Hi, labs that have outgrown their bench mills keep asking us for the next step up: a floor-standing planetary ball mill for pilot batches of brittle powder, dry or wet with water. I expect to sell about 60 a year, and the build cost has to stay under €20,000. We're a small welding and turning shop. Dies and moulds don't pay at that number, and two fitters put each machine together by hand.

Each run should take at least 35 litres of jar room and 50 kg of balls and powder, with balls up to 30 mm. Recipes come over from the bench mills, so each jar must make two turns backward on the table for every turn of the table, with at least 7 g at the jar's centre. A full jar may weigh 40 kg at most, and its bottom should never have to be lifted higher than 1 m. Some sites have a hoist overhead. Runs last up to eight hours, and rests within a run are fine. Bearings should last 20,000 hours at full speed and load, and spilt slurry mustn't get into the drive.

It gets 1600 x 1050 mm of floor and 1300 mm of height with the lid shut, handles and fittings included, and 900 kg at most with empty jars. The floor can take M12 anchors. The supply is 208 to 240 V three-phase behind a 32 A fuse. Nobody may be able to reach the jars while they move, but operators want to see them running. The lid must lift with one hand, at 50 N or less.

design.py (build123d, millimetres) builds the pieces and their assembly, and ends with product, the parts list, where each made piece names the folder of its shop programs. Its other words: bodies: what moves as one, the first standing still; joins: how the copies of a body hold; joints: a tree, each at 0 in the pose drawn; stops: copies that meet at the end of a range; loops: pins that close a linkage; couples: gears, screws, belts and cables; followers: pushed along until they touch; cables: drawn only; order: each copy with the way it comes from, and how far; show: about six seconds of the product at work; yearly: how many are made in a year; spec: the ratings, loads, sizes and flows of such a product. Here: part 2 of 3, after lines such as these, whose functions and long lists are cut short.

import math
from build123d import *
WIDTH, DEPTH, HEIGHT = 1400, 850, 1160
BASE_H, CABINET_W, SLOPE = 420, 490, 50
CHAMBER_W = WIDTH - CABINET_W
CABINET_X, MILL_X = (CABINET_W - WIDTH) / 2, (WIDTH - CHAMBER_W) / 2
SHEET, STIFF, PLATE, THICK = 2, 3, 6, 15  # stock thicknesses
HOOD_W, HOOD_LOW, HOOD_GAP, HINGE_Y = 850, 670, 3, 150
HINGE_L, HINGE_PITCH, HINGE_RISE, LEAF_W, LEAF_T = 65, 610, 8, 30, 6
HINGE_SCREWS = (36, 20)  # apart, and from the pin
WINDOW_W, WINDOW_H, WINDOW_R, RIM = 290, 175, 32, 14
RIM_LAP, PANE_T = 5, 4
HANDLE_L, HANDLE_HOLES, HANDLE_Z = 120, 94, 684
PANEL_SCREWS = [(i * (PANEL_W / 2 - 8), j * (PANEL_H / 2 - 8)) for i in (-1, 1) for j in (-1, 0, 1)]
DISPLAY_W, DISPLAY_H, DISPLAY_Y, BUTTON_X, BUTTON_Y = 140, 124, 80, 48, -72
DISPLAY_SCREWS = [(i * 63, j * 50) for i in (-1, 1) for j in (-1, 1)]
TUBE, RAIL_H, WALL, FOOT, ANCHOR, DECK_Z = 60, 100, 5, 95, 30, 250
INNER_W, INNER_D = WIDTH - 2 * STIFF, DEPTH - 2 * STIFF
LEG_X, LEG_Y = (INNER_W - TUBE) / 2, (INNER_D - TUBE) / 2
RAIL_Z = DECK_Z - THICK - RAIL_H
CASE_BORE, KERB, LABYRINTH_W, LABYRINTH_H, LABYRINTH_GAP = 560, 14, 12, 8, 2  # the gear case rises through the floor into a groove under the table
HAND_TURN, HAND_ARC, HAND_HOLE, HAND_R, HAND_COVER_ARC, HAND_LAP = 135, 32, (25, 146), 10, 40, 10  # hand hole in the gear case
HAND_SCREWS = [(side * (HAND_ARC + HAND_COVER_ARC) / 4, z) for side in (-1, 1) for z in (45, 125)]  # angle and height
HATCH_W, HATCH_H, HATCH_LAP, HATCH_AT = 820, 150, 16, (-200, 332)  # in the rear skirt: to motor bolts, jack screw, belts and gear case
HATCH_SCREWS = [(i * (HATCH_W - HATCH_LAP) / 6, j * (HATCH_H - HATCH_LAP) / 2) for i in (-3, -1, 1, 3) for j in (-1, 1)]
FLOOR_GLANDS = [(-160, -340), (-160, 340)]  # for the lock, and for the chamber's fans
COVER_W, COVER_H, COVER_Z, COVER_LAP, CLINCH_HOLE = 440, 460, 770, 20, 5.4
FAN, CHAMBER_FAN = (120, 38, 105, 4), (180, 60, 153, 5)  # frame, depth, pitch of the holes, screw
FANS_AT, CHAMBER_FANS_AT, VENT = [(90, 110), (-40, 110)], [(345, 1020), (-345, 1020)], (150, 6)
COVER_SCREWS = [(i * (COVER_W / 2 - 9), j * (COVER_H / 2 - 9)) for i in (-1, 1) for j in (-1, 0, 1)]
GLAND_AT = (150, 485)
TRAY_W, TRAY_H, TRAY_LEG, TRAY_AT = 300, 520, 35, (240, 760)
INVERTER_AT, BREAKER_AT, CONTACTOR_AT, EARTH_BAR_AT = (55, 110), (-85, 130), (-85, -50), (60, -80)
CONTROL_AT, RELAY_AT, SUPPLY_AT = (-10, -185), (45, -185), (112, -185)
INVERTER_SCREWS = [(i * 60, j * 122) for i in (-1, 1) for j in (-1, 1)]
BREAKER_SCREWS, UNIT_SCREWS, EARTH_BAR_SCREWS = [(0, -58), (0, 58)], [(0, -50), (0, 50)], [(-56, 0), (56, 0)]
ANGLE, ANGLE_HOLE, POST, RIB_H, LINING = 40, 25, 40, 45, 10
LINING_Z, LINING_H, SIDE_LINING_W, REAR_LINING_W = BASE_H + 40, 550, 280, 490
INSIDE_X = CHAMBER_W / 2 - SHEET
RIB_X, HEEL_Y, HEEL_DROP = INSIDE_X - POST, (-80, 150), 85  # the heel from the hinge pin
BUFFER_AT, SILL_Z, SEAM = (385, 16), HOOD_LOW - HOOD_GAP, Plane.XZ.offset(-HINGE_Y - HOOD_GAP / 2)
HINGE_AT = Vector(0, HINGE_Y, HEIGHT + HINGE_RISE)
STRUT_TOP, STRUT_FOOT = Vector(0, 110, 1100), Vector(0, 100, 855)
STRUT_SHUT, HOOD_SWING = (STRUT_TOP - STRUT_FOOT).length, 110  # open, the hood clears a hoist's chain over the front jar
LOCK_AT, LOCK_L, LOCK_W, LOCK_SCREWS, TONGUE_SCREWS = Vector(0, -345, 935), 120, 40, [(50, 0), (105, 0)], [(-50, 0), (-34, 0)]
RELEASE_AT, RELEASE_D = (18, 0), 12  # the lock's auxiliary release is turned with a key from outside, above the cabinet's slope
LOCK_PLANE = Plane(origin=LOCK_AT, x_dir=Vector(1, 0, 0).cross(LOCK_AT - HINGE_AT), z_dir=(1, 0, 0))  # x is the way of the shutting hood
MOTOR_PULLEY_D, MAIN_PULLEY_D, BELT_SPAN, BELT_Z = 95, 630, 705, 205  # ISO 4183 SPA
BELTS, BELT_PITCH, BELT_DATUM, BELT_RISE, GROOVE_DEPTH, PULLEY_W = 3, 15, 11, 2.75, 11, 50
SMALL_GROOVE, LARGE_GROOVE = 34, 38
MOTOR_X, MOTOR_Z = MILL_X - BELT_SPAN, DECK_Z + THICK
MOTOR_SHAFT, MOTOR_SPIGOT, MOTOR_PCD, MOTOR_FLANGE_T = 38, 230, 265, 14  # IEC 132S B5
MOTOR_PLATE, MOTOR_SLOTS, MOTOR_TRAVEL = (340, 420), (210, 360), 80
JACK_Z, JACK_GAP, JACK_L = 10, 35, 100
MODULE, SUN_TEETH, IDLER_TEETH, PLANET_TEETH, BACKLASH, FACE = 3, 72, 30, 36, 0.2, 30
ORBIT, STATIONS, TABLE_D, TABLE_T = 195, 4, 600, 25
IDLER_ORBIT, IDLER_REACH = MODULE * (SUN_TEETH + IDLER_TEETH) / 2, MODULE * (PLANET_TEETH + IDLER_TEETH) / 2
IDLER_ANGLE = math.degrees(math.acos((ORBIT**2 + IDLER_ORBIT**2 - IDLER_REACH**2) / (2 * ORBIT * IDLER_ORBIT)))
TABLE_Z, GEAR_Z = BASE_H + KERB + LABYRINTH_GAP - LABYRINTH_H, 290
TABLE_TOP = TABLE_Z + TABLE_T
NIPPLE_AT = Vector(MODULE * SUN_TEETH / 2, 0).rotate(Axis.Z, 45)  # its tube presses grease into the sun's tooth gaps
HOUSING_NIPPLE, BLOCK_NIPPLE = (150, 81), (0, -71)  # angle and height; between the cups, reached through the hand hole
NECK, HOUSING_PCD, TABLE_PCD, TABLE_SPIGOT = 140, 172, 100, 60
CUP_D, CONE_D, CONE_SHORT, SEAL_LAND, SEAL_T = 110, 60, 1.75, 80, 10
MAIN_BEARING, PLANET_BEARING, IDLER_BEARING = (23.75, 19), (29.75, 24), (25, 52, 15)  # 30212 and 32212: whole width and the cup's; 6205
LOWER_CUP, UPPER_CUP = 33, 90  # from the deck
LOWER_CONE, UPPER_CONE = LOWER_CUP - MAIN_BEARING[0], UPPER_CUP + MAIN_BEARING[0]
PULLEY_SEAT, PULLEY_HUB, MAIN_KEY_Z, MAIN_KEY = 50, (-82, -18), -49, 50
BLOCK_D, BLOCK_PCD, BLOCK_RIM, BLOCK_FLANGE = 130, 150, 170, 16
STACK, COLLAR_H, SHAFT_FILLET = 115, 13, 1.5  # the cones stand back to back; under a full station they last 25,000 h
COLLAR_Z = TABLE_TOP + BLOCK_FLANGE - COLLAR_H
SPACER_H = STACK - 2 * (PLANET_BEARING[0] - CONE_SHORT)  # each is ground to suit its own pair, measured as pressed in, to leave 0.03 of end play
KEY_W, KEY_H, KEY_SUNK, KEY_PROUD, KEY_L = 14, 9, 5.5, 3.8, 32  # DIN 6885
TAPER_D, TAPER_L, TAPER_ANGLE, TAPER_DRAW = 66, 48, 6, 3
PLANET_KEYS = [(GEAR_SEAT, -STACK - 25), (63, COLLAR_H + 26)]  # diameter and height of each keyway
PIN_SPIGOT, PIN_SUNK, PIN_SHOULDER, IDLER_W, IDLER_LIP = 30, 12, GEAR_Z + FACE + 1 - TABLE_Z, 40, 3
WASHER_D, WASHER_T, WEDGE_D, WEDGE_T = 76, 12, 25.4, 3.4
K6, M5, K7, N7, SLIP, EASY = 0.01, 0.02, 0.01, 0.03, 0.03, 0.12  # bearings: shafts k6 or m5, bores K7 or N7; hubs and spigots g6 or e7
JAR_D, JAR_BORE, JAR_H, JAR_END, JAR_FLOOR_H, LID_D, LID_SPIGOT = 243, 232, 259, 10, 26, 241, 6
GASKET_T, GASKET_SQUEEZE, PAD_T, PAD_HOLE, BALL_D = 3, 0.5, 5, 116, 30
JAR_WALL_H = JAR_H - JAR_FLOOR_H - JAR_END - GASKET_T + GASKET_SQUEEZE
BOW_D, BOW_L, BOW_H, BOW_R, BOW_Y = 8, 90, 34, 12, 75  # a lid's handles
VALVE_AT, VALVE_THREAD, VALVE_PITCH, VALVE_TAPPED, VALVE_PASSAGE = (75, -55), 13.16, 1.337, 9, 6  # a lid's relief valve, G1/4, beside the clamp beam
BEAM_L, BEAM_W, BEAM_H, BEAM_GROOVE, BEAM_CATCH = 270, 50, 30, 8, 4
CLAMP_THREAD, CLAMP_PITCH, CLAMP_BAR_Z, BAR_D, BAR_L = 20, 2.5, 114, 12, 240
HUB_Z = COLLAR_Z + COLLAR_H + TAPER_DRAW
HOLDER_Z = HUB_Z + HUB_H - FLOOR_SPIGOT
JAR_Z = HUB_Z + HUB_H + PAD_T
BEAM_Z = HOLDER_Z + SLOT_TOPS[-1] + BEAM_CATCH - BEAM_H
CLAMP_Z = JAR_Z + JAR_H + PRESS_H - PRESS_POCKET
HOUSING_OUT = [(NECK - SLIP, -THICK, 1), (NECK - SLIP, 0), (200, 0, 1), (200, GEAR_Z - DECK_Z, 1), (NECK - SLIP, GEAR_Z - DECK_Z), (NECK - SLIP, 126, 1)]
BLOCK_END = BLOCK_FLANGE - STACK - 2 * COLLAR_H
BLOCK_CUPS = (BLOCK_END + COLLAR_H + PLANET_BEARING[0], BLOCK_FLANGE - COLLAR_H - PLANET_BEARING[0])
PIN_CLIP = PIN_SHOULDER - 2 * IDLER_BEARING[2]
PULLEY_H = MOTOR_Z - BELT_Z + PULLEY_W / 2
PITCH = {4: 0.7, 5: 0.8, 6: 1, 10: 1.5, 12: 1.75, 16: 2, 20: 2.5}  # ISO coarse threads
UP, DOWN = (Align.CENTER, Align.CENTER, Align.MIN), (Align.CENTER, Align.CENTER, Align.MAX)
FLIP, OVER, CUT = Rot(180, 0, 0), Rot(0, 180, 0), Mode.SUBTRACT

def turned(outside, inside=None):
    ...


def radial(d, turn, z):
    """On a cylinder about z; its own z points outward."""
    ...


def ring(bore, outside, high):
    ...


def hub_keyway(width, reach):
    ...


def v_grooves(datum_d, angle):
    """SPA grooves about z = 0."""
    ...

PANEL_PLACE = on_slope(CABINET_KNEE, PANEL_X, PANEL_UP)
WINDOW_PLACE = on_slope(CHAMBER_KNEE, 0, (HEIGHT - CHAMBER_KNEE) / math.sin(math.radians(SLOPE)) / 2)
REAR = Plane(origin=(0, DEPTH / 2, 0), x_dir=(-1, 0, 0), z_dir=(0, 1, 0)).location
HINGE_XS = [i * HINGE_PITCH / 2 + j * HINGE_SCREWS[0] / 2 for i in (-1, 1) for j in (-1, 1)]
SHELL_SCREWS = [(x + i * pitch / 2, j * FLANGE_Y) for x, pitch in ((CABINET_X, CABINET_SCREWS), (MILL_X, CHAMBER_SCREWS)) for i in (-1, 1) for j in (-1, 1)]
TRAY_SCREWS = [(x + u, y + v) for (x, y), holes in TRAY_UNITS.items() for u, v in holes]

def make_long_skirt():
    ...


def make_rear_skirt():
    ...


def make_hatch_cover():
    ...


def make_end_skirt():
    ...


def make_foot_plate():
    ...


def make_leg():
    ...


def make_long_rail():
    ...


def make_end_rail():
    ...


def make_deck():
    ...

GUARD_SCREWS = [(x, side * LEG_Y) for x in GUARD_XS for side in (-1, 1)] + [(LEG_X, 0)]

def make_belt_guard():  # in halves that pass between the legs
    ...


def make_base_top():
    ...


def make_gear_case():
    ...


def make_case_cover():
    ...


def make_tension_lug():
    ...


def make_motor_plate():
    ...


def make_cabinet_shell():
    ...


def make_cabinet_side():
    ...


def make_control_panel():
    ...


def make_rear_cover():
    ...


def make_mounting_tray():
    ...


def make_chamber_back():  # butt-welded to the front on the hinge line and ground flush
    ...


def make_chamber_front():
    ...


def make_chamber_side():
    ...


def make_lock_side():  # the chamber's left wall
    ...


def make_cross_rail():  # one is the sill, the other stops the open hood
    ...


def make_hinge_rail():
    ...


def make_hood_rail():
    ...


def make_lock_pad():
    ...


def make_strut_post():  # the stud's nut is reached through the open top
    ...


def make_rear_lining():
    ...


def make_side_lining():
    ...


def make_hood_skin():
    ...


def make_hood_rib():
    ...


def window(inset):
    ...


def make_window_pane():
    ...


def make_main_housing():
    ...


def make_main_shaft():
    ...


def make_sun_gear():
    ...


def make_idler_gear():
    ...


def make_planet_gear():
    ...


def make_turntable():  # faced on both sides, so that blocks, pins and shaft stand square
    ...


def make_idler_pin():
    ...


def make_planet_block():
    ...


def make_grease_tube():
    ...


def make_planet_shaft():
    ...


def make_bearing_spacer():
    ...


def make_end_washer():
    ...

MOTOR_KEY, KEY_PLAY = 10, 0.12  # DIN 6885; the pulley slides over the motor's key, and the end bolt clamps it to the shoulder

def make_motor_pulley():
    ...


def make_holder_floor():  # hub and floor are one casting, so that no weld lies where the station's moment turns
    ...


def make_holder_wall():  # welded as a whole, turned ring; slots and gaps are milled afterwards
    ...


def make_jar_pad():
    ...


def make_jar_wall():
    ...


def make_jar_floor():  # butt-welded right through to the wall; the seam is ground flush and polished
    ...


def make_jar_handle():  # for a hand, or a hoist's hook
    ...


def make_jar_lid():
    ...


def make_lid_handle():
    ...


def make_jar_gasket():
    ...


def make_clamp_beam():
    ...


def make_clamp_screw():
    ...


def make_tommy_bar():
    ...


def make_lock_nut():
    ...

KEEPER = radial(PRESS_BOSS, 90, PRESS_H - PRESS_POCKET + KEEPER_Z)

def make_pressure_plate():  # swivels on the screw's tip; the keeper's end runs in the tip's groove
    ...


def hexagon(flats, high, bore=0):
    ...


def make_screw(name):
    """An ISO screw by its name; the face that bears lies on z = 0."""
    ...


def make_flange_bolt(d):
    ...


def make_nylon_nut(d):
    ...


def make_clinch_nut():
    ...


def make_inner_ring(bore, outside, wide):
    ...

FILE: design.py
def make_outer_ring(bore, outside, wide):
    seals = bore + 0.32 * (outside - bore) + 0.1
    return turned([(outside, 0, 0.6), (outside, wide, 0.6)], [(seals, 0), (seals, wide)])


def make_bearing_cup(whole, cup):
    return turned([(CUP_D, 0, 1), (CUP_D, cup)], [(91, 0), (101, cup)])

def make_bearing_cone(whole, cup):
    rollers = CONE_SHORT + 2  # they begin behind the small rib
    return turned([(72, CONE_SHORT), (72, rollers), (90.95 + 10 * rollers / cup, rollers), (100.95, cup), (82, cup + 1), (82, whole)], [(CONE_D, CONE_SHORT), (CONE_D, whole, 2)])


def make_lip_seal(shaft):
    return turned([(CUP_D, 0), (CUP_D, SEAL_T)], [(shaft + 4, 0), (shaft, 7), (shaft + 5, 9), (shaft + 6, 3), (CUP_D - 6, 3), (CUP_D - 6, SEAL_T)])


def make_shaft_nut():
    with BuildPart() as nut:
        add(ring(CONE_D, 80, 11))
        with PolarLocations(40, 4):
            Box(6, 7, 11, align=UP, mode=CUT)
    return nut.part


def make_circlip(bore, outside, thick):
    with BuildPart() as clip:
        add(ring(bore, outside, thick))
        Box(outside, 0.15 * outside, thick, align=(Align.MIN, Align.CENTER, Align.MIN), mode=CUT)
    return clip.part


def make_key(length):
    with BuildPart() as key:
        with BuildSketch(Plane.YZ):
            SlotOverall(length, KEY_W, rotation=90)
        extrude(amount=KEY_H)
    return key.part


def make_main_pulley():
    rim, (low, high) = MAIN_PULLEY_D / 2 + BELT_RISE, (z + DECK_Z - BELT_Z for z in PULLEY_HUB)
    with BuildPart() as pulley:
        Cylinder(rim, PULLEY_W)
        Hole(rim - 20)
        Cylinder(rim - 20, 14)
        with Locations((0, 0, low)):
            Cylinder(55, high - low, align=UP)
        add(v_grooves(MAIN_PULLEY_D, LARGE_GROOVE), mode=CUT)
        with PolarLocations(190, 6):
            Hole(80)
        Hole(PULLEY_SEAT / 2)
        add(hub_keyway(KEY_W, PULLEY_SEAT / 2 + KEY_PROUD), mode=CUT)
    return pulley.part


def make_v_belt():
    small, large, slope = MOTOR_PULLEY_D / 2, MAIN_PULLEY_D / 2, math.tan(math.radians(LARGE_GROOVE / 2))
    sin = (small - large) / BELT_SPAN
    cos = math.sqrt(1 - sin**2)
    a, b = (small * sin, small * cos), (BELT_SPAN + large * sin, large * cos)
    with BuildPart() as belt:
        with BuildLine() as path:
            Line(a, b)
            ThreePointArc(b, (BELT_SPAN + large, 0), (b[0], -b[1]))
            Line((b[0], -b[1]), (a[0], -a[1]))
            ThreePointArc((a[0], -a[1]), (-small, 0), a)
        with BuildSketch(Plane(origin=a, x_dir=(sin, cos, 0), z_dir=(cos, -sin, 0))):
            Polygon(*[(u, side * (BELT_DATUM / 2 + u * slope)) for u, side in ((BELT_RISE, -1), (BELT_RISE, 1), (BELT_RISE - 10, 1), (BELT_RISE - 10, -1))], align=None)
        sweep(path=path.wire())
    return belt.part


def make_motor():
    with BuildPart() as motor:
        add(turned([(MOTOR_SPIGOT - SLIP, -4), (MOTOR_SPIGOT - SLIP, 0), (300, 0), (300, MOTOR_FLANGE_T), (228, MOTOR_FLANGE_T), (228, 282), (258, 282), (258, 385, 12)]))
        with Locations((0, 0, 172)), PolarLocations(120, 24):
            Box(18, 5, 220)  # fins
        with Locations((0, 145, 140)):
            Box(120, 86, 120)  # terminal box
        with PolarLocations(MOTOR_PCD / 2, 4, 45):
            Hole(7.5, MOTOR_FLANGE_T)
        with Locations(FLIP):
            Cylinder(50, 8, mode=CUT)
        Hole(45.1 / 2, 300)
    return motor.part


def make_motor_shaft():
    with BuildPart() as shaft:
        add(turned([(MOTOR_SHAFT - SLIP, -80, 1), (MOTOR_SHAFT - SLIP, 0), (45, 0), (45, 299.9)]))
        with Locations((MOTOR_SHAFT / 2 - 1, 0, -40)):
            Box(8, MOTOR_KEY, 70)
        with Locations((0, 0, -80)):
            Hole(6, 28)
    return shaft.part


def make_grease_nipple():
    with BuildPart() as nipple:
        add(turned([(10, -6), (10, 0), (5.5, 0), (5.5, 6), (6.5, 8), (4, 11)], [(2.5, -6), (2.5, 11)]))
        add(hexagon(11, 3, 2.5))
    return nipple.part


def make_relief_valve():  # the knob on top vents the jar by hand
    with BuildPart() as valve:
        add(turned([(VALVE_THREAD, -8, 1), (VALVE_THREAD, 0), (14, 0), (14, 18), (8, 18), (8, 21), (18, 21, 1), (18, 30, 1)],
                   [(VALVE_PASSAGE, -8), (VALVE_PASSAGE, 6), (0, 6), (0, 30)]))
        add(hexagon(17, 6, VALVE_PASSAGE))
    return valve.part


def make_ball():
    with BuildPart() as ball:
        Sphere(BALL_D / 2)
    return ball.part

# ---------------------------------------------------------------- bought: hood fittings
def make_window_strip():
    with BuildPart() as strip:
        extrude(window(0), 5, both=True)
        extrude(window(RIM), 5, both=True, mode=CUT)
        fillet(strip.edges().group_by(Axis.Z)[-1], 2.5)
        extrude(window(-1) - window(RIM_LAP), SHEET / 2, both=True, mode=CUT)
        add(make_window_pane(), mode=CUT)
    return strip.part


def make_handle():
    with BuildPart() as handle:
        with BuildSketch(Plane.XZ) as bow:
            Rectangle(HANDLE_L, 38, align=(Align.CENTER, Align.MIN))
            fillet(bow.vertices().group_by(Axis.Y)[-1], 16)
            RectangleRounded(HANDLE_L - 44, 56, 12, mode=CUT)
        extrude(amount=9, both=True)
        with GridLocations(HANDLE_HOLES + 2, 0, 2, 1):
            Box(HANDLE_L - HANDLE_HOLES, 26, 14, align=UP)
        with GridLocations(HANDLE_HOLES, 0, 2, 1):
            Hole(3, 13)
    return handle.part


def hinge_leaf(knuckles):
    """Lies toward +y; the pin is the x axis, and knuckles are (middle, length)."""
    with BuildPart() as leaf:
        with Locations((0, HOOD_GAP / 2, -HINGE_RISE)):
            Box(HINGE_L, LEAF_W, LEAF_T, align=(Align.CENTER, Align.MIN, Align.MIN))
        fillet(leaf.edges().filter_by(Axis.Z).group_by(Axis.Y)[-1], 5)
        Cylinder(HINGE_RISE - 0.5, HINGE_L, rotation=(0, 90, 0), mode=CUT)
        for x, length in knuckles:
            with Locations((x, 0, 0)):
                Cylinder(HINGE_RISE - 1, length, rotation=(0, 90, 0))
            with Locations((x, 5.5, LEAF_T / 2 - HINGE_RISE)):
                Box(length, 8, LEAF_T)
        with Locations((0, HINGE_SCREWS[1], LEAF_T - HINGE_RISE)), GridLocations(HINGE_SCREWS[0], 0, 2, 1):
            CounterSinkHole(3.3, 6.72, counter_sink_angle=90)
    return leaf.part


def make_fixed_leaf():
    with BuildPart() as leaf:
        add(hinge_leaf([(-24.5, 16), (24.5, 16)]))
        Cylinder(3, HINGE_L, rotation=(0, 90, 0))
    return leaf.part

def make_hood_leaf():
    with BuildPart() as leaf:
        add(hinge_leaf([(0, 32.6)]))
        Cylinder(3.05, HINGE_L, rotation=(0, 90, 0), mode=CUT)
    return leaf.part


# The gas spring as sold, extended along x
STRUT_L = 385  # length extended, between the balls' middles
STRUT_STROKE = 150  # stroke
STRUT_ROD = 8  # rod diameter
STRUT_TUBE = 18  # tube diameter
STRUT_BODY = 192  # tube length
STRUT_BALL = 10  # ball diameter
STRUT_RISE = 11  # ball's middle above the bracket
STRUT_HEAD = 16  # socket's outer diameter
STRUT_SHANK = 10  # socket's shank diameter
STRUT_END = 20  # ball's middle to the shank's end
STRUT_TH = 6  # stud's thread
STRUT_TL = 12.5  # length of the stud's thread
STRUT_HEX = 8  # across the stud's flats


def strut_helper(x, way):
    with BuildPart() as socket:  # a ball socket at x, its shank pointing along way
        with Locations((x, 0, STRUT_RISE - 0.3 * STRUT_BALL)):
            Cylinder(STRUT_HEAD / 2, STRUT_BALL, align=(Align.CENTER, Align.CENTER, Align.MIN))
        fillet(socket.faces().sort_by(Axis.Z)[-1].edges(), 0.15 * STRUT_BALL)
        with Locations(Location((x + way * 0.4 * STRUT_HEAD, 0, STRUT_RISE), (0, 90 * way, 0))):
            Cylinder(STRUT_SHANK / 2, STRUT_END - 0.4 * STRUT_HEAD, align=(Align.CENTER, Align.CENTER, Align.MIN))
        with Locations((x, 0, STRUT_RISE)):
            Sphere(STRUT_BALL / 2 + 0.1, mode=Mode.SUBTRACT)
    return socket.part


def make_strut_tube_stud():
    up, down = (Align.CENTER, Align.CENTER, Align.MIN), (Align.CENTER, Align.CENTER, Align.MAX)
    with BuildPart() as stud:
        with BuildSketch():
            RegularPolygon(STRUT_HEX / 2, 6, major_radius=False)
        extrude(amount=0.35 * STRUT_RISE)
        Cylinder(0.27 * STRUT_BALL, STRUT_RISE, align=up)
        Cylinder(STRUT_TH / 2, STRUT_TL, align=down)
        with Locations((0, 0, STRUT_RISE)):
            Sphere(STRUT_BALL / 2)
    return stud.part


def make_strut_tube():
    with BuildPart() as tube:
        with Locations(Location((STRUT_END, 0, STRUT_RISE), (0, 90, 0))):
            Cylinder(STRUT_TUBE / 2, STRUT_BODY, align=(Align.CENTER, Align.CENTER, Align.MIN))
        fillet(tube.faces().sort_by(Axis.X)[0].edges(), 0.2 * STRUT_TUBE)
        fillet(tube.faces().sort_by(Axis.X)[-1].edges(), 0.1 * STRUT_TUBE)
        with Locations(Location((STRUT_END + STRUT_BODY - 0.6 * STRUT_TUBE, 0, STRUT_RISE), (0, 90, 0))):
            Torus(STRUT_TUBE / 2 + 0.6, 1.2, mode=Mode.SUBTRACT)  # the groove rolled in to hold the rod's guide
        with Locations(Location((STRUT_END + STRUT_BODY, 0, STRUT_RISE), (0, 90, 0))):
            Cylinder(STRUT_ROD / 2 + 0.1, STRUT_BODY - 6, align=(Align.CENTER, Align.CENTER, Align.MAX), mode=Mode.SUBTRACT)
        add(strut_helper(0, 1))
    return tube.part


def make_strut_rod():
    with BuildPart() as rod:
        with Locations(Location((STRUT_L - STRUT_END, 0, STRUT_RISE), (0, 90, 0))):
            Cylinder(STRUT_ROD / 2, STRUT_L - 2 * STRUT_END - 8 - STRUT_STROKE, align=(Align.CENTER, Align.CENTER, Align.MAX))  # its inner end stops short of the tube's end when pushed in
        add(strut_helper(STRUT_L, -1))
    return rod.part


def make_strut_rod_stud():
    with BuildPart() as stud:
        add(make_strut_tube_stud().moved(Location((STRUT_L, 0, 0))))
    return stud.part


def make_buffer():
    with BuildPart() as buffer:
        Cone(8.4, 10, HOOD_GAP, align=DOWN)
    return buffer.part


def make_guard_lock():  # the tongue enters along x
    with BuildPart() as lock:
        with Locations((LOCK_L / 2, 0)):
            Box(LOCK_L, LOCK_W, LOCK_W, align=UP)
        with Locations((0, 0, POST - PLATE - WALL - STIFF / 2)):
            Box(70, 20, 2 * STIFF, mode=CUT)
        with Locations(*LOCK_SCREWS):
            Hole(2.75)
        with BuildSketch(), Locations(RELEASE_AT):  # the auxiliary release takes a triangular key
            Circle(5.5)
            RegularPolygon(4, 3, mode=CUT)
        extrude(amount=6, mode=CUT)
    return lock.part


def make_lock_tongue():
    with BuildPart() as tongue:
        with BuildSketch():
            SlotCenterPoint((-14, 0), TONGUE_SCREWS[0], 16)
            with Locations((18, 0)):
                Rectangle(10, 8, mode=CUT)  # for the lock's bolt
        extrude(amount=-STIFF)
        with Locations(*TONGUE_SCREWS):
            Hole(2.75)
    return tongue.part


# ---------------------------------------------------------------- bought: electrical parts
def make_display():
    with BuildPart() as display:
        Box(DISPLAY_W, DISPLAY_H, 8, align=UP)
        fillet(display.edges().filter_by(Axis.Z), 3)
        with Locations((0, 0, 8)):
            Box(DISPLAY_W - 24, DISPLAY_H - 30, 1, align=DOWN, mode=CUT)  # screen
        Box(DISPLAY_W - 29, DISPLAY_H - 17, 32, align=DOWN)
        with Locations(*DISPLAY_SCREWS):
            Hole(2, 7)
    return display.part


def make_button_barrel():
    return turned([(22, -14), (22, 0), (29.5, 0), (29.5, 11, 1.2)], [(0, -14), (0, 2), (22.7, 2), (22.7, 11)])


STOP_DEEP, POWER_DEEP = 47, 52  # behind the face of the panel


def make_contact_block(deep):  # screws on the barrel behind the panel
    with BuildPart() as block:
        Cylinder(14.5, 10, align=DOWN)
        with Locations((0, 0, -10)):
            Box(30, 40, deep - SHEET - 10, align=DOWN)
        Hole(11, 13)
    return block.part


def make_power_button():
    return turned([(22.5, 6), (22.5, 17, 2)])


def make_stop_head():
    with BuildPart() as head:
        add(turned([(22.5, 7), (22.5, 20), (40, 20, 1.5), (40, 39)]))
        fillet(head.edges().filter_by(GeomType.CIRCLE).sort_by(Axis.Z)[-1], 9.5)
    return head.part


def switchgear(width, high, deep, screws):
    """A unit on a foot plate, with a step for its terminals above and below."""
    with BuildPart() as unit:
        Box(width, 2 * screws[-1][1] + 16, 5, align=UP)
        Box(width, high, deep - 20, align=UP)
        Box(width, high - 36, deep, align=UP)
        with Locations(*screws):
            Hole(2.75)
    return unit.part


INVERTER, BREAKER, CONTACTOR, CONTROL, RELAY, SUPPLY = (140, 228, 170), (75, 100, 75), (56, 84, 90), (36, 84, 70), (45, 84, 90), (54, 84, 60)


def make_inverter():  # air rises between the fins of its heat sink
    with BuildPart() as inverter:
        add(switchgear(*INVERTER, INVERTER_SCREWS))
        with Locations((0, 0, 5)), GridLocations(8, 0, 17, 1):
            Box(6, INVERTER[1], 65, align=UP, mode=CUT)
    return inverter.part


def make_earth_bar():
    with BuildPart() as bar:
        Box(126, 10, 5, align=UP)
        Box(100, 10, 12, align=UP)
        with Locations(*EARTH_BAR_SCREWS):
            Hole(2.75)
    return bar.part


def make_fan_frame(size, deep, pitch, screw):
    with BuildPart() as frame:
        Box(size, size, deep, align=UP)
        Hole(size / 2 - 2.5)
        Cylinder(size / 4, 5, align=UP)
        with PolarLocations(0.36 * size, 3):
            Box(0.27 * size, 5, 5, align=UP)
        Cylinder(4, deep - 8, align=UP)
        with GridLocations(pitch, pitch, 2, 2):
            Hole((screw + 0.3) / 2)
    return frame.part


def make_fan_rotor(size, deep):
    with BuildPart() as rotor:
        with Locations((0, 0, deep / 2 + 2)):
            Cylinder(size / 4, deep - 8)
            with PolarLocations(size / 3, 5):
                Box(0.22 * size, 0.28 * size, 1.5, rotation=(40, 0, 0))
        Hole(4.05, deep - 7.9)
    return rotor.part


def make_weld_stud():
    return turned([(7.5, 0), (7.5, 1), (6, 1), (6, 16, 0.6)])


def make_ring_terminal():
    with BuildPart() as lug:
        add(ring(6.4, 11, 1.2))
        with Locations((4, 0, 0.6)):
            Box(8, 5, 1.2, align=(Align.MIN, Align.CENTER, Align.CENTER))
        with Locations((18, 0, 2.75)):
            Cylinder(2.75, 14, rotation=(0, 90, 0))
    return lug.part


def make_gland():
    with BuildPart() as gland:
        add(turned([(25, -10), (25, 0), (28, 0), (28, 30, 5)], [(14, -10), (14, 30)]))
        add(hexagon(30, 7, 14))
    return gland.part


def make_floor_gland():
    with BuildPart() as gland:
        add(turned([(12, -8), (12, 5.5), (16.7, 5.5), (16.7, 22, 2.4)]))
        add(hexagon(15, 3.5))
    return gland.part


# ---------------------------------------------------------------- places
def mesh(bearing, driver_turn, driver_teeth, teeth):
    """How a gear is turned to mesh with its driver, from which it lies on that bearing."""
    return bearing + 180 - 180 / teeth + (bearing - driver_turn) * driver_teeth / teeth


IDLER_AT = Vector(IDLER_ORBIT, 0).rotate(Axis.Z, IDLER_ANGLE)
IDLER_TURN = mesh(IDLER_ANGLE, 0, SUN_TEETH, IDLER_TEETH)
PLANET_TURN = math.remainder(mesh(math.degrees(math.atan2(-IDLER_AT.Y, ORBIT - IDLER_AT.X)), IDLER_TURN, IDLER_TEETH, PLANET_TEETH), 360 / PLANET_TEETH)
MILL, MOTOR, CABINET = Pos(MILL_X, 0), Pos(MOTOR_X, 0), Pos(CABINET_X, 0)
MAIN = MILL * Pos(0, 0, DECK_Z)
SPOKES = [MILL * Rot(0, 0, 360 / STATIONS * k) for k in range(STATIONS)]
BLOCKS = [spoke * Pos(ORBIT, 0) for spoke in SPOKES]
PLANETS = [block * Rot(0, 0, PLANET_TURN) for block in BLOCKS]
IDLERS = [spoke * Pos(IDLER_AT.X, IDLER_AT.Y, TABLE_Z) * Rot(0, 0, IDLER_TURN) for spoke in SPOKES]
PLANET_RINGS = [place * Pos(0, 0, TABLE_TOP + z) * way_up for place in BLOCKS for z, way_up in ((BLOCK_CUPS[1], Pos()), (BLOCK_CUPS[0], FLIP))]
# All lips point up: the lower seal of each housing holds the grease, and the upper one keeps dirt out and lets spent grease pass
PLANET_SEALS = [place * Pos(0, 0, TABLE_TOP + z) for place in BLOCKS for z in (BLOCK_FLANGE - 1 - SEAL_T, BLOCK_END + 1)]
NIPPLES = [MILL * Pos(NIPPLE_AT.X, NIPPLE_AT.Y, TABLE_TOP), *[place * Pos(0, 0, TABLE_TOP) * radial(BLOCK_D - EASY, *BLOCK_NIPPLE) for place in BLOCKS],
           MAIN * radial(NECK - SLIP, *HOUSING_NIPPLE)]
HAND_SEATS = [MAIN * radial(CASE_BORE + 2 * (PLATE + SHEET), HAND_TURN + turn, z) for turn, z in HAND_SCREWS]
FEET = [Location((i * (INNER_W - FOOT) / 2, j * (INNER_D - FOOT) / 2, 0), (0, 0, turn)) for i, j, turn in ((-1, -1, 0), (-1, 1, -90), (1, -1, 90), (1, 1, 180))]
HATCH = Location((HATCH_AT[0], DEPTH / 2, HATCH_AT[1]), (-90, 0, 0))
IDLER_RINGS = [place * Pos(0, 0, PIN_SHOULDER - k * IDLER_BEARING[2]) for place in IDLERS for k in (1, 2)]
MAIN_RINGS = [MAIN * Pos(0, 0, UPPER_CUP), MAIN * Pos(0, 0, LOWER_CUP) * FLIP]
SHAFT_ENDS = [MAIN * Pos(0, 0, PULLEY_HUB[0]) * FLIP, *[p * Pos(0, 0, GEAR_Z) * FLIP for p in PLANETS], *[p * Pos(0, 0, HUB_Z + TAPER_L) for p in PLANETS]]
MOTOR_END = MOTOR * Pos(0, 0, MOTOR_Z - PULLEY_H) * FLIP
MOTOR_SEATS = [MOTOR * Pos(0, 0, MOTOR_Z) * p for p in GridLocations(*MOTOR_SLOTS, 2, 2)]
MOTOR_SEATS += [MOTOR * Pos(0, 0, MOTOR_Z + MOTOR_FLANGE_T) * p * Rot(0, 0, 30) for p in PolarLocations(MOTOR_PCD / 2, 4, 45)]
UPRIGHT = Plane.YZ.location
GUARDS = [Location((0, 0, RAIL_Z - SHEET), (0, 0, turn)) for turn in (0, 180)]
JACK = MOTOR * Pos(MOTOR_PLATE[0] / 2, 0, DECK_Z + JACK_Z) * UPRIGHT
PANEL = CABINET * PANEL_PLACE * Pos(0, 0, SHEET)
STOP, POWER, DISPLAY = PANEL * Pos(-BUTTON_X, BUTTON_Y), PANEL * Pos(BUTTON_X, BUTTON_Y), PANEL * Pos(0, DISPLAY_Y)
COVER, GLAND = CABINET * REAR * Pos(0, COVER_Z), CABINET * REAR * Pos(*GLAND_AT)
FANS = [COVER * Pos(*point) * FLIP for point in FANS_AT]
CHAMBER_FANS = [MILL * REAR * Pos(*point, -SHEET) * FLIP for point in CHAMBER_FANS_AT]
TRAY = Plane(origin=(CABINET_X + CABINET_W / 2 - SHEET - TRAY_LEG, *TRAY_AT), x_dir=(0, -1, 0), z_dir=(-1, 0, 0)).location
HINGE_RAIL = MILL * Pos(0, HINGE_Y + HINGE_SCREWS[1] + ANGLE_HOLE, HEIGHT - SHEET) * FLIP
HOOD_RAIL = MILL * Pos(0, HINGE_Y - HINGE_SCREWS[1] - ANGLE_HOLE, HEIGHT - SHEET) * OVER
EARTHS = [  # each stud and the piece that it is welded to; the first takes the supply's earth alone
    (TRAY * Location((-115, -185, 0), (0, 0, -90)), "Mounting tray-1"), (TRAY * Location((-60, -185, 0), (0, 0, -90)), "Mounting tray-1"),
    (COVER * Pos(0, -20) * FLIP, "Rear cover-1"), (PANEL * Pos(0, -20, -SHEET) * FLIP, "Control panel-1"), (Pos(CABINET_X + 120, 365, BASE_H), "Base top-1"),
    (HINGE_RAIL * Location((-160, 0, ANGLE / 2), (90, 0, 90)), "Hinge rail-1"), (HOOD_RAIL * Location((240, 0, ANGLE / 2), (90, 0, 90)), "Hood rail-1")]
STUDS = [place for place, _ in EARTHS]
SILL = MILL * Pos(0, SHEET - DEPTH / 2, SILL_Z) * OVER
HOOD_STOP = MILL * Location(HINGE_AT, (-HOOD_SWING, 0, 0)) * Pos(0, HEEL_Y[1] - ANGLE, -HEEL_DROP) * OVER
LOCK, TONGUE = (MILL * Pos(x, 0) * LOCK_PLANE.location for x in (PLATE - INSIDE_X, -RIB_X - WALL))
HINGES = [MILL * Pos(HINGE_AT) * p for p in GridLocations(HINGE_PITCH, 0, 2, 1)]
HANDLE = MILL * Location((0, -DEPTH / 2, HANDLE_Z), (90, 0, 0))
GLAZING = MILL * WINDOW_PLACE * Pos(0, 0, -SHEET / 2)
STRUT_WAY = (STRUT_FOOT - STRUT_TOP).normalized()
TUBES = [Plane(origin=STRUT_TOP + Vector(MILL_X + side * RIB_X, 0), x_dir=STRUT_WAY, z_dir=(-side, 0, 0)).location for side in (-1, 1)]
RODS = [tube * Pos(STRUT_SHUT - STRUT_L, 0) for tube in TUBES]
SCREWS = {  # those of the drive, the clamps, the hinges and the lock are set with thread locker
    "Lock screw": "ISO4762 M5x45", "Tongue screw": "ISO7380 M5x8", "Housing bolt": "ISO4017 M12x35", "Sun screw": "ISO4762 M10x45",
    "Table screw": "ISO4762 M12x40", "Block screw": "ISO4762 M10x40", "Idler screw": "ISO4762 M12x30", "End bolt": "ISO4017 M16x40",
    "Motor bolt": "ISO4017 M12x30", "Pulley bolt": "ISO4017 M12x40", "Jack screw": f"ISO4017 M10x{JACK_L}", "Panel screw": "ISO7380 M4x8",
    "Cover screw": "ISO7380 M4x8", "Display screw": "ISO7380 M4x8", "Fan screw": "ISO4762 M4x50", "Tray screw": "ISO4762 M5x10",
    "Hinge screw": "ISO10642 M6x16", "Handle screw": "ISO7380 M6x12", "Hatch screw": "ISO7380 M4x8", "Keeper screw": "ISO4762 M4x12", "Chamber fan screw": "ISO4762 M5x70"}


def each(piece, places):
    return [place * piece for place in places]


def raised(places, z):
    return [place * Pos(0, 0, z) for place in places]


def spread(place, points, z=0):
    return [place * Pos(x, y, z) for x, y in points]


def circle(radius, count, start=0):
    return [tuple(p.position)[:2] for p in PolarLocations(radius, count, start)]


def grid(x, y):
    return [(i * x / 2, j * y / 2) for i in (-1, 1) for j in (-1, 1)]


if __name__ == "__main__":
    screw = {name: make_screw(size) for name, size in SCREWS.items()}
    assembly = Compound(children=[
        *each(make_foot_plate(), FEET),  # Foot plate
        *each(make_leg(), spread(Pos(), grid(2 * LEG_X, 2 * LEG_Y), PLATE)),  # Leg
        *each(make_long_rail(), [Pos(0, y, RAIL_Z) for y in (-LEG_Y, LEG_Y)]),  # Long rail
        *each(make_end_rail(), [Location((x, 0, RAIL_Z), (0, 0, 90)) for x in (-LEG_X, LEG_X)]),  # End rail
        Pos(0, 0, DECK_Z - THICK) * make_deck(),  # Deck-1
        JACK * Pos(0, -JACK_Z, JACK_GAP) * make_tension_lug(),  # Tension lug-1
        MAIN * make_gear_case(),  # Gear case-1
        Pos(0, 0, BASE_H - PLATE) * make_base_top(),  # Base top-1
        Location((0, -INNER_D / 2, 0), (90, 0, 0)) * make_long_skirt(),  # Long skirt-1
        Location((0, DEPTH / 2, 0), (90, 0, 0)) * make_rear_skirt(),  # Rear skirt-1
        HATCH * make_hatch_cover(),  # Hatch cover-1
        *each(screw["Hatch screw"], spread(HATCH, HATCH_SCREWS, SHEET)),  # Hatch screw
        MAIN * Rot(0, 0, HAND_TURN) * make_case_cover(),  # Case cover-1
        *each(make_end_skirt(), [Pos(x, 0) * UPRIGHT for x in (-WIDTH / 2, INNER_W / 2)]),  # End skirt
        *each(make_belt_guard(), GUARDS),  # Belt guard

        *each(make_flange_bolt(5), [p for guard in GUARDS for p in spread(guard * FLIP, GUARD_SCREWS)] + HAND_SEATS),  # Guard screw
        MAIN * make_main_housing(),  # Main housing-1
        *each(screw["Housing bolt"], spread(MAIN * FLIP, circle(HOUSING_PCD / 2, 6, 30), THICK)),  # Housing bolt
        *each(make_bearing_cup(*MAIN_BEARING), MAIN_RINGS),  # Bearing cup
        *each(make_bearing_cone(*MAIN_BEARING), MAIN_RINGS),  # Bearing cone
        MAIN * Pos(0, 0, HOUSING_OUT[-1][1] - 1 - SEAL_T) * make_lip_seal(SEAL_LAND),  # Upper seal-1
        MAIN * Pos(0, 0, 1 - THICK) * make_lip_seal(55),  # Lower seal-1
        MAIN * make_main_shaft(),  # Main shaft-1
        MAIN * Pos(0, 0, LOWER_CONE) * FLIP * make_shaft_nut(),  # Shaft nut-1
        MILL * Pos(0, 0, GEAR_Z) * make_sun_gear(),  # Sun gear-1
        *each(screw["Sun screw"], spread(MILL, circle(HOUSING_PCD / 2, 6), GEAR_Z + FACE)),  # Sun screw
        MILL * Pos(0, 0, TABLE_Z) * make_turntable(),  # Turntable-1
        *each(screw["Table screw"], spread(MILL, circle(TABLE_PCD / 2, 6), TABLE_TOP)),  # Table screw

        *each(make_grease_nipple(), NIPPLES),  # Grease nipple
        NIPPLES[0] * Pos(0, 0, -TABLE_T) * make_grease_tube(),  # Grease tube-1
        MAIN * Pos(PULLEY_SEAT / 2 - KEY_SUNK, 0, MAIN_KEY_Z) * make_key(MAIN_KEY),  # Main key-1
        MILL * Pos(0, 0, BELT_Z) * make_main_pulley(),  # Main pulley-1
        *each(make_end_washer(), [*SHAFT_ENDS, MOTOR_END]),  # End washer
        *each(ring(17, WEDGE_D, WEDGE_T), raised(SHAFT_ENDS, WASHER_T)),  # Wedge washer
        *each(screw["End bolt"], raised(SHAFT_ENDS, WASHER_T + WEDGE_T)),  # End bolt
        MOTOR * Pos(0, 0, DECK_Z) * make_motor_plate(),  # Motor plate-1
        MOTOR * Pos(0, 0, MOTOR_Z) * make_motor(),  # Motor-1
        MOTOR * Pos(0, 0, MOTOR_Z) * make_motor_shaft(),  # Motor shaft-1
        *each(ring(13, 24, 2.5), MOTOR_SEATS),  # Washer
        *each(screw["Motor bolt"], raised(MOTOR_SEATS, 2.5)),  # Motor bolt
        MOTOR * Pos(0, 0, MOTOR_Z - PULLEY_H) * make_motor_pulley(),  # Motor pulley-1
        MOTOR_END * Pos(0, 0, WASHER_T) * ring(13, WEDGE_D, WEDGE_T),  # Pulley washer-1
        MOTOR_END * Pos(0, 0, WASHER_T + WEDGE_T) * screw["Pulley bolt"],  # Pulley bolt-1
        *each(make_v_belt(), [MOTOR * Pos(0, 0, BELT_Z + k * BELT_PITCH) for k in (-1, 0, 1)]),  # Belt
        JACK * Pos(0, 0, JACK_L) * screw["Jack screw"],  # Jack screw-1
        JACK * Pos(0, 0, JACK_GAP + THICK) * hexagon(16, 8.4, 10),  # Jack nut-1
        *each(make_idler_pin(), IDLERS),  # Idler pin
        *each(screw["Idler screw"], raised(IDLERS, TABLE_T)),  # Idler screw
        *each(make_idler_gear(), raised(IDLERS, PIN_SHOULDER + IDLER_LIP - IDLER_W)),  # Idler gear
        *each(make_inner_ring(*IDLER_BEARING), IDLER_RINGS),  # Idler inner ring
        *each(make_outer_ring(*IDLER_BEARING), IDLER_RINGS),  # Idler outer ring
        *each(make_circlip(45.6, 55, 2), raised(IDLERS, PIN_CLIP - 2)),  # Idler circlip
        *each(make_circlip(23.9, 29.9, 1.2), raised(IDLERS, PIN_CLIP - 1.2)),  # Pin circlip
        *each(make_planet_block(), raised(BLOCKS, TABLE_TOP)),  # Planet block
        *each(screw["Block screw"], [p for b in BLOCKS for p in spread(b, circle(BLOCK_PCD / 2, 4, 45), TABLE_TOP + BLOCK_FLANGE)]),  # Block screw
        *each(make_bearing_cone(*PLANET_BEARING), PLANET_RINGS),  # Planet inner ring
        *each(make_bearing_cup(*PLANET_BEARING), PLANET_RINGS),  # Planet outer ring
        *each(make_lip_seal(SEAL_LAND), PLANET_SEALS),  # Planet seal
        *each(make_planet_shaft(), raised(PLANETS, COLLAR_Z)),  # Planet shaft
        *each(make_bearing_spacer(), raised(PLANETS, COLLAR_Z - (STACK + SPACER_H) / 2)),  # Bearing spacer
        *each(make_key(KEY_L), [p * Pos(d / 2 - KEY_SUNK, 0, COLLAR_Z + z) for p in PLANETS for d, z in PLANET_KEYS]),  # Planet key
        *each(make_planet_gear(), raised(PLANETS, GEAR_Z)),  # Planet gear
        *each(make_holder_floor(), raised(PLANETS, HUB_Z)),  # Holder floor
        *each(make_holder_wall(), raised(PLANETS, HOLDER_Z)),  # Holder wall
        *each(make_jar_pad(), raised(PLANETS, JAR_Z - PAD_T)),  # Jar pad
        *each(make_jar_floor(), raised(PLANETS, JAR_Z)),  # Jar floor
        *each(make_jar_wall(), raised(PLANETS, JAR_Z + JAR_FLOOR_H)),  # Jar wall
        *each(make_jar_handle(), [p * Rot(0, 0, turn) for p in raised(PLANETS, JAR_Z + JAR_H) for turn in (90, 270)]),  # Jar handle
        *each(make_ball(), [p for s in PLANETS for p in spread(s, circle(JAR_BORE / 3, 3), JAR_Z + JAR_END + BALL_D / 2)]),  # Ball
        *each(make_jar_gasket(), raised(PLANETS, JAR_Z + JAR_FLOOR_H + JAR_WALL_H)),  # Jar gasket
        *each(make_jar_lid(), raised(PLANETS, JAR_Z + JAR_H - JAR_END)),  # Jar lid
        *each(make_lid_handle(), [p for s in PLANETS for p in spread(s, circle(BOW_Y, 2, 90), JAR_Z + JAR_H)]),  # Lid handle
        *each(make_relief_valve(), [p * Pos(*VALVE_AT, JAR_Z + JAR_H) for p in PLANETS]),  # Relief valve
        *each(make_pressure_plate(), raised(PLANETS, JAR_Z + JAR_H)),  # Pressure plate
        *each(screw["Keeper screw"], [p * KEEPER for p in raised(PLANETS, JAR_Z + JAR_H)]),  # Keeper screw
        *each(make_clamp_beam(), raised(PLANETS, BEAM_Z)),  # Clamp beam
        *each(make_lock_nut(), [p * Location((0, 0, BEAM_Z + BEAM_H), (0, 0, 90)) for p in PLANETS]),  # Lock nut
        *each(make_clamp_screw(), raised(PLANETS, CLAMP_Z)),  # Clamp screw
        *each(make_tommy_bar(), [p * Location((-BAR_L / 2, 0, CLAMP_Z + CLAMP_BAR_Z), (0, 90, 0)) for p in PLANETS]),  # Tommy bar
        MILL * make_chamber_back(),  # Chamber back-1
        MILL * make_chamber_front(),  # Chamber front-1
        MILL * Pos(-CHAMBER_W / 2, 0) * UPRIGHT * make_lock_side(),  # Lock side-1
        MILL * Pos(INSIDE_X, 0) * UPRIGHT * make_chamber_side(),  # Chamber side-1
        *each(make_cross_rail(), [SILL, HOOD_STOP]),  # Cross rail
        HINGE_RAIL * make_hinge_rail(),  # Hinge rail-1
        *each(make_strut_post(), [MILL * Location((s * (RIB_X + POST / 2), STRUT_FOOT.Y, BASE_H), (0, 0, 90 + 90 * s)) for s in (-1, 1)]),  # Strut post
        MILL * REAR * Pos(0, LINING_Z, -SHEET - LINING) * make_rear_lining(),  # Rear lining-1
        *each(make_side_lining(), [MILL * Pos(x, (DEPTH - SIDE_LINING_W) / 2 - 15, LINING_Z) * UPRIGHT for x in (-INSIDE_X, INSIDE_X - LINING)]),  # Side lining
        *each(make_buffer(), spread(SILL, [(side * BUFFER_AT[0], BUFFER_AT[1]) for side in (-1, 1)])),  # Buffer
        LOCK * Pos(0, 0, -PLATE) * make_lock_pad(),  # Lock pad-1
        LOCK * make_guard_lock(),  # Guard lock-1
        *each(screw["Lock screw"], spread(LOCK, LOCK_SCREWS, LOCK_W)),  # Lock screw
        TONGUE * make_lock_tongue(),  # Lock tongue-1
        *each(screw["Tongue screw"], spread(TONGUE * FLIP, TONGUE_SCREWS, STIFF)),  # Tongue screw
        *each(make_floor_gland(), spread(Pos(), FLOOR_GLANDS, BASE_H)),  # Floor gland
        *each(make_fan_frame(*CHAMBER_FAN), CHAMBER_FANS),  # Chamber fan frame
        *each(make_fan_rotor(*CHAMBER_FAN[:2]), CHAMBER_FANS),  # Chamber fan rotor
        *each(screw["Chamber fan screw"], [p for fan in CHAMBER_FANS for p in spread(fan * FLIP, grid(CHAMBER_FAN[2], CHAMBER_FAN[2]), SHEET)]),  # Chamber fan screw
        *each(make_nylon_nut(5), [p for fan in CHAMBER_FANS for p in spread(fan, grid(CHAMBER_FAN[2], CHAMBER_FAN[2]), CHAMBER_FAN[1])]),  # Chamber fan nut
        MILL * make_hood_skin(),  # Hood skin-1
        *each(make_hood_rib(), [MILL * Pos(x, 0) * UPRIGHT for x in (-RIB_X - WALL, RIB_X)]),  # Hood rib
        HOOD_RAIL * make_hood_rail(),  # Hood rail-1
        GLAZING * make_window_strip(),  # Window strip-1
        GLAZING * make_window_pane(),  # Window pane-1
        HANDLE * make_handle(),  # Handle-1
        *each(screw["Handle screw"], spread(HANDLE * FLIP, circle(HANDLE_HOLES / 2, 2), SHEET)),  # Handle screw
        *each(make_fixed_leaf(), HINGES),  # Fixed leaf
        *each(make_hood_leaf(), [p * Rot(0, 0, 180) for p in HINGES]),  # Hood leaf
        *each(screw["Hinge screw"], [MILL * Pos(x, HINGE_Y + s * HINGE_SCREWS[1], HEIGHT + LEAF_T) for s in (-1, 1) for x in HINGE_XS]),  # Hinge screw
        *each(make_strut_tube(), TUBES),  # Gas spring tube
        *each(make_strut_rod(), RODS),  # Gas spring rod
        *each(make_strut_tube_stud(), TUBES),  # Tube stud
        *each(make_strut_rod_stud(), RODS),  # Rod stud
        *each(make_nylon_nut(6), [p * Pos(x, 0, -WALL) * FLIP for x in (0, STRUT_SHUT) for p in TUBES]),  # Stud nut
        CABINET * make_cabinet_shell(),  # Cabinet shell-1
        *each(make_cabinet_side(), [CABINET * Pos(x, 0) * UPRIGHT for x in (-CABINET_W / 2, CABINET_W / 2 - SHEET)]),  # Cabinet side
        *each(make_clinch_nut(), spread(PANEL * FLIP, PANEL_SCREWS, 2 * SHEET) + spread(COVER * FLIP, COVER_SCREWS, SHEET)),  # Clinch nut
        *each(make_flange_bolt(6), spread(Pos(), SHELL_SCREWS, BASE_H + SHEET)),  # Shell screw
        TRAY * make_mounting_tray(),  # Mounting tray-1
        TRAY * Pos(*INVERTER_AT) * make_inverter(),  # Inverter-1
        TRAY * Pos(*BREAKER_AT) * switchgear(*BREAKER, BREAKER_SCREWS),  # Breaker-1
        TRAY * Pos(*CONTACTOR_AT) * switchgear(*CONTACTOR, UNIT_SCREWS),  # Contactor-1
        TRAY * Pos(*CONTROL_AT) * switchgear(*CONTROL, UNIT_SCREWS),  # Control breaker-1
        TRAY * Pos(*SUPPLY_AT) * switchgear(*SUPPLY, UNIT_SCREWS),  # Power supply-1
        TRAY * Pos(*RELAY_AT) * switchgear(*RELAY, UNIT_SCREWS),  # Safety relay-1
        TRAY * Pos(*EARTH_BAR_AT) * make_earth_bar(),  # Earth bar-1
        *each(screw["Tray screw"], spread(TRAY, TRAY_SCREWS, 5)),  # Tray screw
        *each(make_weld_stud(), STUDS),  # Earth stud
        *each(make_ring_terminal(), raised(STUDS, 1)),  # Earth lug
        *each(make_nylon_nut(6), raised(STUDS, 2.2)),  # Earth nut
        GLAND * make_gland(),  # Gland-1
        GLAND * FLIP * Pos(0, 0, SHEET) * hexagon(32, 6, 25),  # Gland nut-1
        COVER * make_rear_cover(),  # Rear cover-1
        *each(screw["Cover screw"], spread(COVER, COVER_SCREWS, SHEET)),  # Cover screw
        *each(make_fan_frame(*FAN), FANS),  # Fan frame
        *each(make_fan_rotor(*FAN[:2]), FANS),  # Fan rotor

        *each(screw["Fan screw"], [p for fan in FANS for p in spread(fan * FLIP, grid(FAN[2], FAN[2]), SHEET)]),  # Fan screw
        *each(make_nylon_nut(4), [p for fan in FANS for p in spread(fan, grid(FAN[2], FAN[2]), FAN[1])]),  # Fan nut
        CABINET * PANEL_PLACE * make_control_panel(),  # Control panel-1
        *each(screw["Panel screw"], spread(PANEL, PANEL_SCREWS)),  # Panel screw
        DISPLAY * make_display(),  # Display-1
        *each(screw["Display screw"], spread(DISPLAY * FLIP, DISPLAY_SCREWS, SHEET)),  # Display screw
        STOP * make_button_barrel(),  # Stop barrel-1
        STOP * make_stop_head(),  # Stop head-1
        STOP * Pos(0, 0, -SHEET) * make_contact_block(STOP_DEEP),  # Stop contacts-1
        POWER * make_button_barrel(),  # Power barrel-1
        POWER * make_power_button(),  # Power button-1
        POWER * Pos(0, 0, -SHEET) * make_contact_block(POWER_DEEP),  # Power contacts-1
    ])


# ---------------------------------------------------------------- the product
def copies(name, *numbers):
    return [f"{name}-{n}" for n in numbers]


def first(name, count):
    return copies(name, *range(1, count + 1))


def at(place, *point):
    return [round(v, 3) for v in (place * Pos(*point)).position]


def way(place, *direction):
    return [round(v, 4) for v in (place * Pos(*direction)).position - place.position]


def made(material, finish, *names):
    return {name: {"folder": name.lower().replace(" ", "_"), "material": material, "finish": finish} for name in names}


def bought(name, material, finish, grams, *threads):
    return {"bought": name, "material": material, "finish": finish, "grams": grams, **({"threads": list(threads)} if threads else {})}


def thread(male, d, pitch, low, high, x=0, y=0):
    return {"male": male, "d": d, "pitch": pitch, "from": [x, y, low], "to": [x, y, high]}


def put(names, *moves):
    step = {"put": names.split(", ") if isinstance(names, str) else names}
    return step | {"path": [list(move) for move in moves]} if moves else step


def group(name, *steps):
    return {"group": name, "steps": list(steps)}


def up(travel):
    return 0, 0, travel


def wire(d, colour, *stations):
    """Each station is a place, a point on it and the way that the wire runs there."""
    return {"d": d, "finish": f"{colour} plastic", "through": [["frame", at(place, *point), way(place, *heading)] for place, point, heading in stations]}


BEIGE, BLUE, GREY = "#d2c1a8 paint", "#7fb2ec paint", "light grey paint"

S235, DC01, ALLOY, IRON, STAINLESS = "mild steel S235", "steel DC01", "alloy steel 42CrMo4", "cast iron", "stainless steel 304"
MOTOR_NAME = "IEC induction motor 132S B5, 5.5 kW, 1450 rpm, 230/400 V"
STRUT_NAME = f"gas spring 8/18, stroke {STRUT_STROKE}, length {STRUT_L}, 350 N, ball sockets"
STOP_NAME = "emergency stop button 22 mm, 40 mm head, twist release, 1 NC, 240 V 3 A"
POWER_NAME = "industrial push button 22 mm, momentary, raised, 1 NO, 240 V 3 A"
FAN_NAME, GLAND_NAME = "mains axial fan 120 x 120 x 38, 230 V 20 W, 160 m3/h", "nylon cable gland M25 x 1.5 with locknut, for 14 mm cable"
HINGE_NAME, TAPER_ROLLER_NAME = "cabinet hinge 65 x 63, die-cast zinc, four M6", "taper roller bearing 30212, 60 x 110 x 23.75"
PLANET_BEARING_NAME, SEAL_NAME = "taper roller bearing 32212, 60 x 110 x 29.75", "rotary shaft seal 80 x 110 x 10, type A, NBR"
CHAMBER_FAN_NAME = "mains axial fan 180 x 180 x 60, 230 V 50 W, 400 m3/h"
PIECES = {
    **made(S235, BEIGE, "Foot plate", "Leg", "Long rail", "End rail", "Deck", "Tension lug", "Gear case", "Base top", "Long skirt", "Rear skirt", "End skirt", "Motor plate", "Mounting tray"),
    **made(DC01, BEIGE, "Belt guard", "Hatch cover", "Case cover", "Cabinet shell", "Cabinet side", "Rear cover", "Control panel"),
    **made(DC01, BLUE, "Chamber back", "Chamber front", "Chamber side", "Lock side", "Hood skin"),
    **made(S235, BLUE, "Cross rail", "Hinge rail", "Hood rail", "Hood rib", "Strut post", "Lock pad"),
    **made("foam", "black foam", "Rear lining", "Side lining"),
    **made("PC", "smoked clear", "Window pane"),
    **made(IRON, "blackened steel", "Main housing", "Planet block", "Motor pulley"),
    **made(ALLOY, "ground steel", "Main shaft", "Planet shaft", "Idler pin", "Sun gear", "Idler gear", "Planet gear"),
    **made(ALLOY, "blackened steel", "End washer"),
    **made("structural steel S355", "blackened steel", "Turntable", "Bearing spacer", "Grease tube"),
    **made("cast steel", GREY, "Holder floor"),
    **made("structural steel S355", GREY, "Holder wall"),
    **made("structural steel S355", "zinc steel", "Lock nut"),
    **made("steel C45", "zinc steel", "Clamp beam", "Clamp screw", "Tommy bar", "Pressure plate"),
    **made(STAINLESS, "polished stainless steel", "Jar floor", "Jar wall", "Jar handle", "Jar lid", "Lid handle"),
    **made("rubber NBR", "black rubber", "Jar pad"),
    **made("silicone", "white silicone", "Jar gasket"),
    **{name: {"bought": size} for name, size in SCREWS.items()},
    "Washer": {"bought": "ISO7089 M12"}, "Jack nut": {"bought": "ISO4032 M10"}, "Stud nut": {"bought": "ISO7040 M6"}, "Earth nut": {"bought": "ISO7040 M6"},
    "Fan nut": {"bought": "ISO10511 M4"}, "Chamber fan nut": {"bought": "ISO7040 M5"},
    "Clinch nut": {"bought": "CLINCH M4"}, "Buffer": {"bought": f"FOOT 20x{HOOD_GAP}"}, "Floor gland": {"bought": "GLAND M12"},
    **{name: bought(f"hex flange bolt M{d} x 10, class 8.8, zinc plated, DIN 6921, serrated", "steel, class 8.8", "zinc steel", grams, thread(True, d, PITCH[d], -2, -10))
       for name, d, grams in (("Guard screw", 5, 4), ("Shell screw", 6, 7))},  # their teeth lock them, and earth guard and shells through the paint
    "Wedge washer": bought("wedge-lock washer pair DIN 25201, 17 x 25.4 x 3.4", "spring steel", "zinc steel", 7),
    "Pulley washer": bought("wedge-lock washer pair DIN 25201, 13 x 25.4 x 3.4", "spring steel", "zinc steel", 9),
    "Idler inner ring": {"bought": "BEARING 6205"}, "Idler outer ring": {"bought": "BEARING 6205"},
    "Ball": {"bought": f"BALL {BALL_D}", "material": "stainless steel 420", "rattles": True},
    "Planet inner ring": bought(PLANET_BEARING_NAME, "bearing steel 100Cr6", "ground steel", 770),
    "Planet outer ring": bought(PLANET_BEARING_NAME, "bearing steel 100Cr6", "ground steel", 380),
    "Bearing cup": bought(TAPER_ROLLER_NAME, "bearing steel 100Cr6", "ground steel", 290),
    "Bearing cone": bought(TAPER_ROLLER_NAME, "bearing steel 100Cr6", "ground steel", 590),
    "Upper seal": bought(SEAL_NAME, "rubber NBR", "black rubber", 80), "Planet seal": bought(SEAL_NAME, "rubber NBR", "black rubber", 80),
    "Lower seal": bought("rotary shaft seal 55 x 110 x 10, type A, NBR", "rubber NBR", "black rubber", 110),
    "Shaft nut": bought("self-locking slotted shaft nut M60 x 2, 80 x 11", "steel C45", "blackened steel", 170, thread(False, CONE_D, 2, 0, 11)),
    "Idler circlip": {**bought("bore circlip DIN 472 52 x 2, groove 55 x 2.15", "spring steel", "blackened steel", 9), "flexible": True},
    "Pin circlip": {**bought("shaft circlip DIN 471 25 x 1.2, groove 23.9 x 1.3", "spring steel", "blackened steel", 2), "flexible": True},
    "Main key": bought(f"parallel key DIN6885 A 14 x 9 x {MAIN_KEY}, steel C45", "steel C45", "bright steel", 46),
    "Planet key": bought(f"parallel key DIN6885 A 14 x 9 x {KEY_L}, steel C45", "steel C45", "bright steel", 29),
